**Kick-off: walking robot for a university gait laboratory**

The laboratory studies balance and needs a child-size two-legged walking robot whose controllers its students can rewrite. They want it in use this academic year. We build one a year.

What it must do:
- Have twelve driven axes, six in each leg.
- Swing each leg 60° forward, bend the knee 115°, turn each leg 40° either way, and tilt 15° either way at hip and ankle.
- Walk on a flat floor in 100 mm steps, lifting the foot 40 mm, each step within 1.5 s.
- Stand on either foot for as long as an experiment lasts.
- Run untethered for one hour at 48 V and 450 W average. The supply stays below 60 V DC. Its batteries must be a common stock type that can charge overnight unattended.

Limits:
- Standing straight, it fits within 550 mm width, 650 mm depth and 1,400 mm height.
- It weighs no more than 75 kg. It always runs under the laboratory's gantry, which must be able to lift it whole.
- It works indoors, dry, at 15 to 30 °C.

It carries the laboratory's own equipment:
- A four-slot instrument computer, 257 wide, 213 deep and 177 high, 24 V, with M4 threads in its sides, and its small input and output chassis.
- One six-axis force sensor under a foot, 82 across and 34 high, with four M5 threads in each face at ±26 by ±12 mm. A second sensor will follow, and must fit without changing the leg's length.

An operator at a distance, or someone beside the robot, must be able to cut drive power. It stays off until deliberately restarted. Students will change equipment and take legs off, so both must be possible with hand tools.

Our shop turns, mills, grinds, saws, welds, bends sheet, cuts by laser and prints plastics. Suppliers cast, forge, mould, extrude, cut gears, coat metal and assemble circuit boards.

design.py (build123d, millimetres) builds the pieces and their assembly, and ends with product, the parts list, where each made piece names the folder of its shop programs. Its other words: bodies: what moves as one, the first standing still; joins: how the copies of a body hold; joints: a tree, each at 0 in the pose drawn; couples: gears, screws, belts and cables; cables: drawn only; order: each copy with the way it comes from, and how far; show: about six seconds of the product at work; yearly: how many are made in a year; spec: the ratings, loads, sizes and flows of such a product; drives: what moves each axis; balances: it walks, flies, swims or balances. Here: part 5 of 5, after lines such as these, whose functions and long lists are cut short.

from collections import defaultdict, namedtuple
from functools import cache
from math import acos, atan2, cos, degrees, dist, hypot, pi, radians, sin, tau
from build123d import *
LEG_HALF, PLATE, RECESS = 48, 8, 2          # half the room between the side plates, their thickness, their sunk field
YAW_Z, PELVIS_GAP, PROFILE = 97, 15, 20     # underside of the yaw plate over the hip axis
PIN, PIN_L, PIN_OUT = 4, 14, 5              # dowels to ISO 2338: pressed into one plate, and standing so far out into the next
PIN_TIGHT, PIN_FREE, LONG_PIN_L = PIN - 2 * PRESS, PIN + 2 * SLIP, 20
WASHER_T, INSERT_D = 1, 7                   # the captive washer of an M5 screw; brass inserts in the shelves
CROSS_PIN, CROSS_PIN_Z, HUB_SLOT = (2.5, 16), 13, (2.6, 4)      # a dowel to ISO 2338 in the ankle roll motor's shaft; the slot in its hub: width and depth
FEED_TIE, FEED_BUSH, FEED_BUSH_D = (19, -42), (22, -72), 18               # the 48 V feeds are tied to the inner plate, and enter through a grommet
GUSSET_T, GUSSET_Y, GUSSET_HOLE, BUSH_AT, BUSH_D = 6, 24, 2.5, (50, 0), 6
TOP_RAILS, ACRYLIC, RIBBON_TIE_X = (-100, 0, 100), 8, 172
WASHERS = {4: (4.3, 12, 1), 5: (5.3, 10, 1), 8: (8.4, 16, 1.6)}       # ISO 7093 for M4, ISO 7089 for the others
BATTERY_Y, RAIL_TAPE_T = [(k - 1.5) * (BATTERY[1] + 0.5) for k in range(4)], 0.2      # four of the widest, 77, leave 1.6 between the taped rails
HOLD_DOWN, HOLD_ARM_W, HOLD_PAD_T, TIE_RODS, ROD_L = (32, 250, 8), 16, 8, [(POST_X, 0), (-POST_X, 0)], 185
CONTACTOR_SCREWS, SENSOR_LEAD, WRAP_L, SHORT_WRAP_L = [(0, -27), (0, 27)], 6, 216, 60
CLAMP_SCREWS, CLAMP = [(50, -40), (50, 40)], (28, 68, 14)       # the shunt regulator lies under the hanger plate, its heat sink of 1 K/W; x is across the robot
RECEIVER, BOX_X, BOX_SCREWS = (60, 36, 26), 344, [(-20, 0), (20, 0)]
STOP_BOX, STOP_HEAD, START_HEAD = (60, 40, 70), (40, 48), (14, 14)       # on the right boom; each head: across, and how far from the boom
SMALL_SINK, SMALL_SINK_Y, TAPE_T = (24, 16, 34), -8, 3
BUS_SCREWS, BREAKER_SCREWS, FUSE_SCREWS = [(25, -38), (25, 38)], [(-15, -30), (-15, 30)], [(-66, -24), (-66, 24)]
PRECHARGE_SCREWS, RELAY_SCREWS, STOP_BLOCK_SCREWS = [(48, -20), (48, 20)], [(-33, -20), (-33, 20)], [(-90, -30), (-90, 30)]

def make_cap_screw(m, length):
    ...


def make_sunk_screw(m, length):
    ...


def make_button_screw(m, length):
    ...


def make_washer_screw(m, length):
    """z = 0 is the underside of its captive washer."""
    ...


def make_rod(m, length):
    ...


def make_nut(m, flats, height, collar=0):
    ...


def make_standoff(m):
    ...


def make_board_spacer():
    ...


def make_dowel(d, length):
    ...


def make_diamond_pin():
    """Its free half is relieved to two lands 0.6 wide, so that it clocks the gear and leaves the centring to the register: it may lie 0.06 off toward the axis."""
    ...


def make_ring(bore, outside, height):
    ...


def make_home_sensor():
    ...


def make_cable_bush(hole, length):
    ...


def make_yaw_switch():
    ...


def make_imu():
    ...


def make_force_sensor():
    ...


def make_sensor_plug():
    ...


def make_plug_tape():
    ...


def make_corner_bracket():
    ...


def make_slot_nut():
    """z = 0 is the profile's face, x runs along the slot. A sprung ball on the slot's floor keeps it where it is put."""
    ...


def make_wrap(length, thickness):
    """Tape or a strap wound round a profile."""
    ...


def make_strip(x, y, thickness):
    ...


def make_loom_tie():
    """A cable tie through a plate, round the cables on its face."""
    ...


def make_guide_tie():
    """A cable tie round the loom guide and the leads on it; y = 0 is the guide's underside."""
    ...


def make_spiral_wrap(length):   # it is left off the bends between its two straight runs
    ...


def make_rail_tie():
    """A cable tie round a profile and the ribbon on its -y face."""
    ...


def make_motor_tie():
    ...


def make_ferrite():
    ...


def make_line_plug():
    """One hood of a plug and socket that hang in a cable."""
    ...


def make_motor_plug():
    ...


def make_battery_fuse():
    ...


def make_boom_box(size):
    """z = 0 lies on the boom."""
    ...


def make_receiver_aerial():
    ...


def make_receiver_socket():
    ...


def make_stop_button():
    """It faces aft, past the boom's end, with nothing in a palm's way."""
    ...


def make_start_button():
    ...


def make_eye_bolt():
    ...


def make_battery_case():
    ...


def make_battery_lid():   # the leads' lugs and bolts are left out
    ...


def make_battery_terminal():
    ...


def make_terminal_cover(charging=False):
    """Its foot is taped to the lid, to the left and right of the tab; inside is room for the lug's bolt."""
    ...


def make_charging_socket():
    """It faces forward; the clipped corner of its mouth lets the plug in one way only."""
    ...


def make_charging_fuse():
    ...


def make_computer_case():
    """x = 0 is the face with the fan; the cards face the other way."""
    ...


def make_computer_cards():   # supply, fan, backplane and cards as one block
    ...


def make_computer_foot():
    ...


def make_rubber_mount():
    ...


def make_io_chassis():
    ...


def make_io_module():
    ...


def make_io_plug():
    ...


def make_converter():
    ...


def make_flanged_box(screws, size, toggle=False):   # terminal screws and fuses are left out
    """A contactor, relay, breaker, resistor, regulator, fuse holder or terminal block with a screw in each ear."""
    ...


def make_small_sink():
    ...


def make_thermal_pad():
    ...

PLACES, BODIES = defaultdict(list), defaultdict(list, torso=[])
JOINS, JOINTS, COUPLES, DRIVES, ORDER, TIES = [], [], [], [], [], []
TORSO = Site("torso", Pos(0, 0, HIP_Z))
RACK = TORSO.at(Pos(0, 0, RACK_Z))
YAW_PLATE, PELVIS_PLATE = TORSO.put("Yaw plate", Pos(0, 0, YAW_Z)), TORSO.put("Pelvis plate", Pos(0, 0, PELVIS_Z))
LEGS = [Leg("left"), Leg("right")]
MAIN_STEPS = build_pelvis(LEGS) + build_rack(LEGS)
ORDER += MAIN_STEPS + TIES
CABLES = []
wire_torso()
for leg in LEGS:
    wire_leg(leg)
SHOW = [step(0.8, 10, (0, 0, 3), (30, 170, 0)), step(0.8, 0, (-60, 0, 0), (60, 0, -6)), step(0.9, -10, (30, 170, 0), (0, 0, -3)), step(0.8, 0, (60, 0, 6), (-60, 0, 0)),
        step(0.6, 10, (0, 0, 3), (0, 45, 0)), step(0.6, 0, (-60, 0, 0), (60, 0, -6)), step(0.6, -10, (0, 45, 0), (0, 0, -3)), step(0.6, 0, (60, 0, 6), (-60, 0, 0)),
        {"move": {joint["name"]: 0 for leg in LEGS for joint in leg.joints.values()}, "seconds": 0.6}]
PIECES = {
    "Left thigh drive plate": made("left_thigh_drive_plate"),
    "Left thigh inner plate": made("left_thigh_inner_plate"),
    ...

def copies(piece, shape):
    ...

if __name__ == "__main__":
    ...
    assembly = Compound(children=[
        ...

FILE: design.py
        *copies("Cross pin", make_dowel(*CROSS_PIN)),  # Cross pin
        *copies("Home sensor", make_home_sensor()),  # Home sensor
        *copies("Cable bush 6", make_cable_bush(BUSH_D, PLATE)),  # Cable bush 6
        *copies("Cable bush 7", make_cable_bush(7, PLATE - RECESS)),  # Cable bush 7
        *copies("Cable bush 9", make_cable_bush(9, PLATE - RECESS)),  # Cable bush 9
        *copies("Cable bush 18", make_cable_bush(FEED_BUSH_D, PLATE)),  # Cable bush 18
        *copies("Yaw switch", make_yaw_switch()),  # Yaw switch
        *copies("Inertial unit", make_imu()),  # Inertial unit
        *copies("Force sensor", make_force_sensor()),  # Force sensor
        *copies("Sensor plug", make_sensor_plug()),  # Sensor plug
        *copies("Plug tape", make_plug_tape()),  # Plug tape
        *copies("Rail tape", make_wrap(120, RAIL_TAPE_T)),  # Rail tape
        *copies("Post tape", make_wrap(24, 1.5)),  # Post tape
        *copies("Foam strip", make_strip(100, PROFILE, 3)),  # Foam strip
        *copies("Masking tape", make_strip(18, 36, 0.2)),  # Masking tape
        *copies("Loom tie", make_loom_tie()),  # Loom tie
        *copies("Guide tie", make_guide_tie()),  # Guide tie
        *copies("Spiral wrap", make_spiral_wrap(WRAP_L)),  # Spiral wrap
        *copies("Short spiral wrap", make_spiral_wrap(SHORT_WRAP_L)),  # Short spiral wrap
        *copies("Motor plug", make_motor_plug()),  # Motor plug
        *copies("Cable strap", make_wrap(25, 10)),  # Cable strap
        *copies("Rail tie", make_rail_tie()),  # Rail tie
        *copies("Motor tie", make_motor_tie()),  # Motor tie
        *copies("Ferrite", make_ferrite()),  # Ferrite
        *copies("Line plug", make_line_plug()),  # Line plug
        *copies("Receiver box", make_boom_box(RECEIVER)),  # Receiver box
        *copies("Receiver aerial", make_receiver_aerial()),  # Receiver aerial
        *copies("Receiver socket", make_receiver_socket()),  # Receiver socket
        *copies("Stop box", make_boom_box(STOP_BOX)),  # Stop box
        *copies("Stop button", make_stop_button()),  # Stop button
        *copies("Start button", make_start_button()),  # Start button
        *copies("Corner bracket", make_corner_bracket()),  # Corner bracket
        *copies("Slot nut M5", make_slot_nut()),  # Slot nut M5
        *copies("Eye bolt", make_eye_bolt()),  # Eye bolt
        *copies("Battery case", make_battery_case()),  # Battery case
        *copies("Battery lid", make_battery_lid()),  # Battery lid
        *copies("Battery terminal", make_battery_terminal()),  # Battery terminal
        *copies("Terminal cover", make_terminal_cover()),  # Terminal cover
        *copies("End terminal cover", make_terminal_cover(charging=True)),  # End terminal cover
        *copies("Charging socket", make_charging_socket()),  # Charging socket
        *copies("Charging fuse", make_charging_fuse()),  # Charging fuse
        *copies("Computer case", make_computer_case()),  # Computer case
        *copies("Computer cards", make_computer_cards()),  # Computer cards
        *copies("Computer foot", make_computer_foot()),  # Computer foot
        *copies("Rubber mount", make_rubber_mount()),  # Rubber mount
        *copies("IO chassis", make_io_chassis()),  # IO chassis
        *copies("IO module", make_io_module()),  # IO module
        *copies("IO plug", make_io_plug()),  # IO plug
        *copies("Converter", make_converter()),  # Converter
        *copies("Contactor", make_flanged_box(CONTACTOR_SCREWS, (32, 43, 26))),  # Contactor
        *copies("Main breaker", make_flanged_box(BREAKER_SCREWS, (20, 48, 20), toggle=True)),  # Main breaker
        *copies("Battery fuse", make_battery_fuse()),  # Battery fuse
        *copies("Precharge resistor", make_flanged_box(PRECHARGE_SCREWS, (12, 28, 8))),  # Precharge resistor
        *copies("Precharge relay", make_flanged_box(RELAY_SCREWS, (12, 28, 16))),  # Precharge relay
        *copies("Stop block", make_flanged_box(STOP_BLOCK_SCREWS, (16, 48, 14))),  # Stop block
        *copies("Shunt regulator", make_flanged_box(CLAMP_SCREWS, CLAMP)),  # Shunt regulator
        *copies("Converter fuse", make_flanged_box(FUSE_SCREWS, (16, 36, 18))),  # Converter fuse
        *copies("Bus block", make_flanged_box(BUS_SCREWS, (30, 64, 24))),  # Bus block
        *copies("Thermal pad", make_thermal_pad()),  # Thermal pad
        *copies("Small heat sink", make_small_sink()),  # Small heat sink
        *copies("Sink tape", make_strip(*SMALL_SINK[:2], TAPE_T)),  # Sink tape
        *copies("Spacer 3", make_board_spacer()),  # Spacer 3
        *copies("Standoff M3", make_standoff(3)),  # Standoff M3
        *copies("Standoff M4", make_standoff(4)),  # Standoff M4
        *copies("Tie rod", make_rod(5, ROD_L)),  # Tie rod
        *copies("Lock nut M5", make_nut(5, 8, 4.7, 1.5)),  # Lock nut M5
        *copies("Lock nut M8", make_nut(8, 13, 6.8, 2.4)),  # Lock nut M8
        *copies("Wide washer M4", make_ring(*WASHERS[4])),  # Wide washer M4
        *copies("Washer M5", make_ring(*WASHERS[5])),  # Washer M5
        *copies("Washer M8", make_ring(*WASHERS[8])),  # Washer M8
        *copies("Dowel 4x14", make_dowel(PIN, PIN_L)),  # Dowel 4x14
        *copies("Dowel 4x20", make_dowel(PIN, LONG_PIN_L)),  # Dowel 4x20
        *copies("Nut M4", make_nut(4, 7, 3.2)),  # Nut M4
        *copies("Diamond pin", make_diamond_pin()),  # Diamond pin
        *copies("Yaw pin", make_dowel(5, 30)),  # Yaw pin
        *copies("Insert M5", make_ring(5, INSERT_D - 0.05, ACRYLIC)),  # Insert M5
        *copies("Screw M3x6, thread lock", make_cap_screw(3, 6)),  # Screw M3x6, thread lock
        *copies("Screw M3x8", make_cap_screw(3, 8)),  # Screw M3x8
        *copies("Screw M3x8, thread lock", make_cap_screw(3, 8)),  # Screw M3x8, thread lock
        *copies("Screw M3x12", make_cap_screw(3, 12)),  # Screw M3x12
        *copies("Screw M3x12, thread lock", make_cap_screw(3, 12)),  # Screw M3x12, thread lock
        *copies("Screw M3x14, thread lock", make_cap_screw(3, 14)),  # Screw M3x14, thread lock
        *copies("Screw M3x20", make_cap_screw(3, 20)),  # Screw M3x20
        *copies("Screw M3x25, thread lock", make_cap_screw(3, 25)),  # Screw M3x25, thread lock
        *copies("Screw M3x30, thread lock", make_cap_screw(3, 30)),  # Screw M3x30, thread lock
        *copies("Screw M4x12", make_cap_screw(4, 12)),  # Screw M4x12
        *copies("Screw M4x12, thread lock", make_cap_screw(4, 12)),  # Screw M4x12, thread lock
        *copies("Screw M4x14", make_cap_screw(4, 14)),  # Screw M4x14
        *copies("Screw M4x14, thread lock", make_cap_screw(4, 14)),  # Screw M4x14, thread lock
        *copies("Screw M4x16, thread lock", make_cap_screw(4, 16)),  # Screw M4x16, thread lock
        *copies("Screw M4x20, thread lock", make_cap_screw(4, 20)),  # Screw M4x20, thread lock
        *copies("Screw M4x30, thread lock", make_cap_screw(4, 30)),  # Screw M4x30, thread lock
        *copies("Screw M4x75", make_cap_screw(4, 75)),  # Screw M4x75
        *copies("Screw M5x10", make_cap_screw(5, 10)),  # Screw M5x10
        *copies("Screw M5x10, thread lock", make_cap_screw(5, 10)),  # Screw M5x10, thread lock
        *copies("Screw M5x12", make_cap_screw(5, 12)),  # Screw M5x12
        *copies("Screw M5x12, thread lock", make_cap_screw(5, 12)),  # Screw M5x12, thread lock
        *copies("Screw M5x14, thread lock", make_cap_screw(5, 14)),  # Screw M5x14, thread lock
        *copies("Screw M5x20, thread lock", make_cap_screw(5, 20)),  # Screw M5x20, thread lock
        *copies("Screw M5x25, thread lock", make_cap_screw(5, 25)),  # Screw M5x25, thread lock
        *copies("Sunk screw M3x8, thread lock", make_sunk_screw(3, 8)),  # Sunk screw M3x8, thread lock
        *copies("Sunk screw M3x10, thread lock", make_sunk_screw(3, 10)),  # Sunk screw M3x10, thread lock
        *copies("Sunk screw M3x14, thread lock", make_sunk_screw(3, 14)),  # Sunk screw M3x14, thread lock
        *copies("Sunk screw M5x16, thread lock", make_sunk_screw(5, 16)),  # Sunk screw M5x16, thread lock
        *copies("Button screw M5x8, thread lock", make_button_screw(5, 8)),  # Button screw M5x8, thread lock
        *copies("Washer screw M5x14", make_washer_screw(5, 14)),  # Washer screw M5x14
        *copies("Washer screw M5x14, thread lock", make_washer_screw(5, 14)),  # Washer screw M5x14, thread lock
        *copies("Washer screw M5x16, thread lock", make_washer_screw(5, 16)),  # Washer screw M5x16, thread lock
    ])

product = {
    "name": "Twelve-axis research biped walking robot",
    "yearly": 1,
    "pieces": PIECES,
    "bodies": dict(BODIES),
    "joins": JOINS,
    "joints": JOINTS,
    "couples": COUPLES,
    "drives": DRIVES,
    "balances": True,
    "cables": CABLES,
    "order": ORDER,
    "show": SHOW,
    "spec": {"grams": 68000,
             "volts": 48, "watts": 450, "run_hours": 1},
}
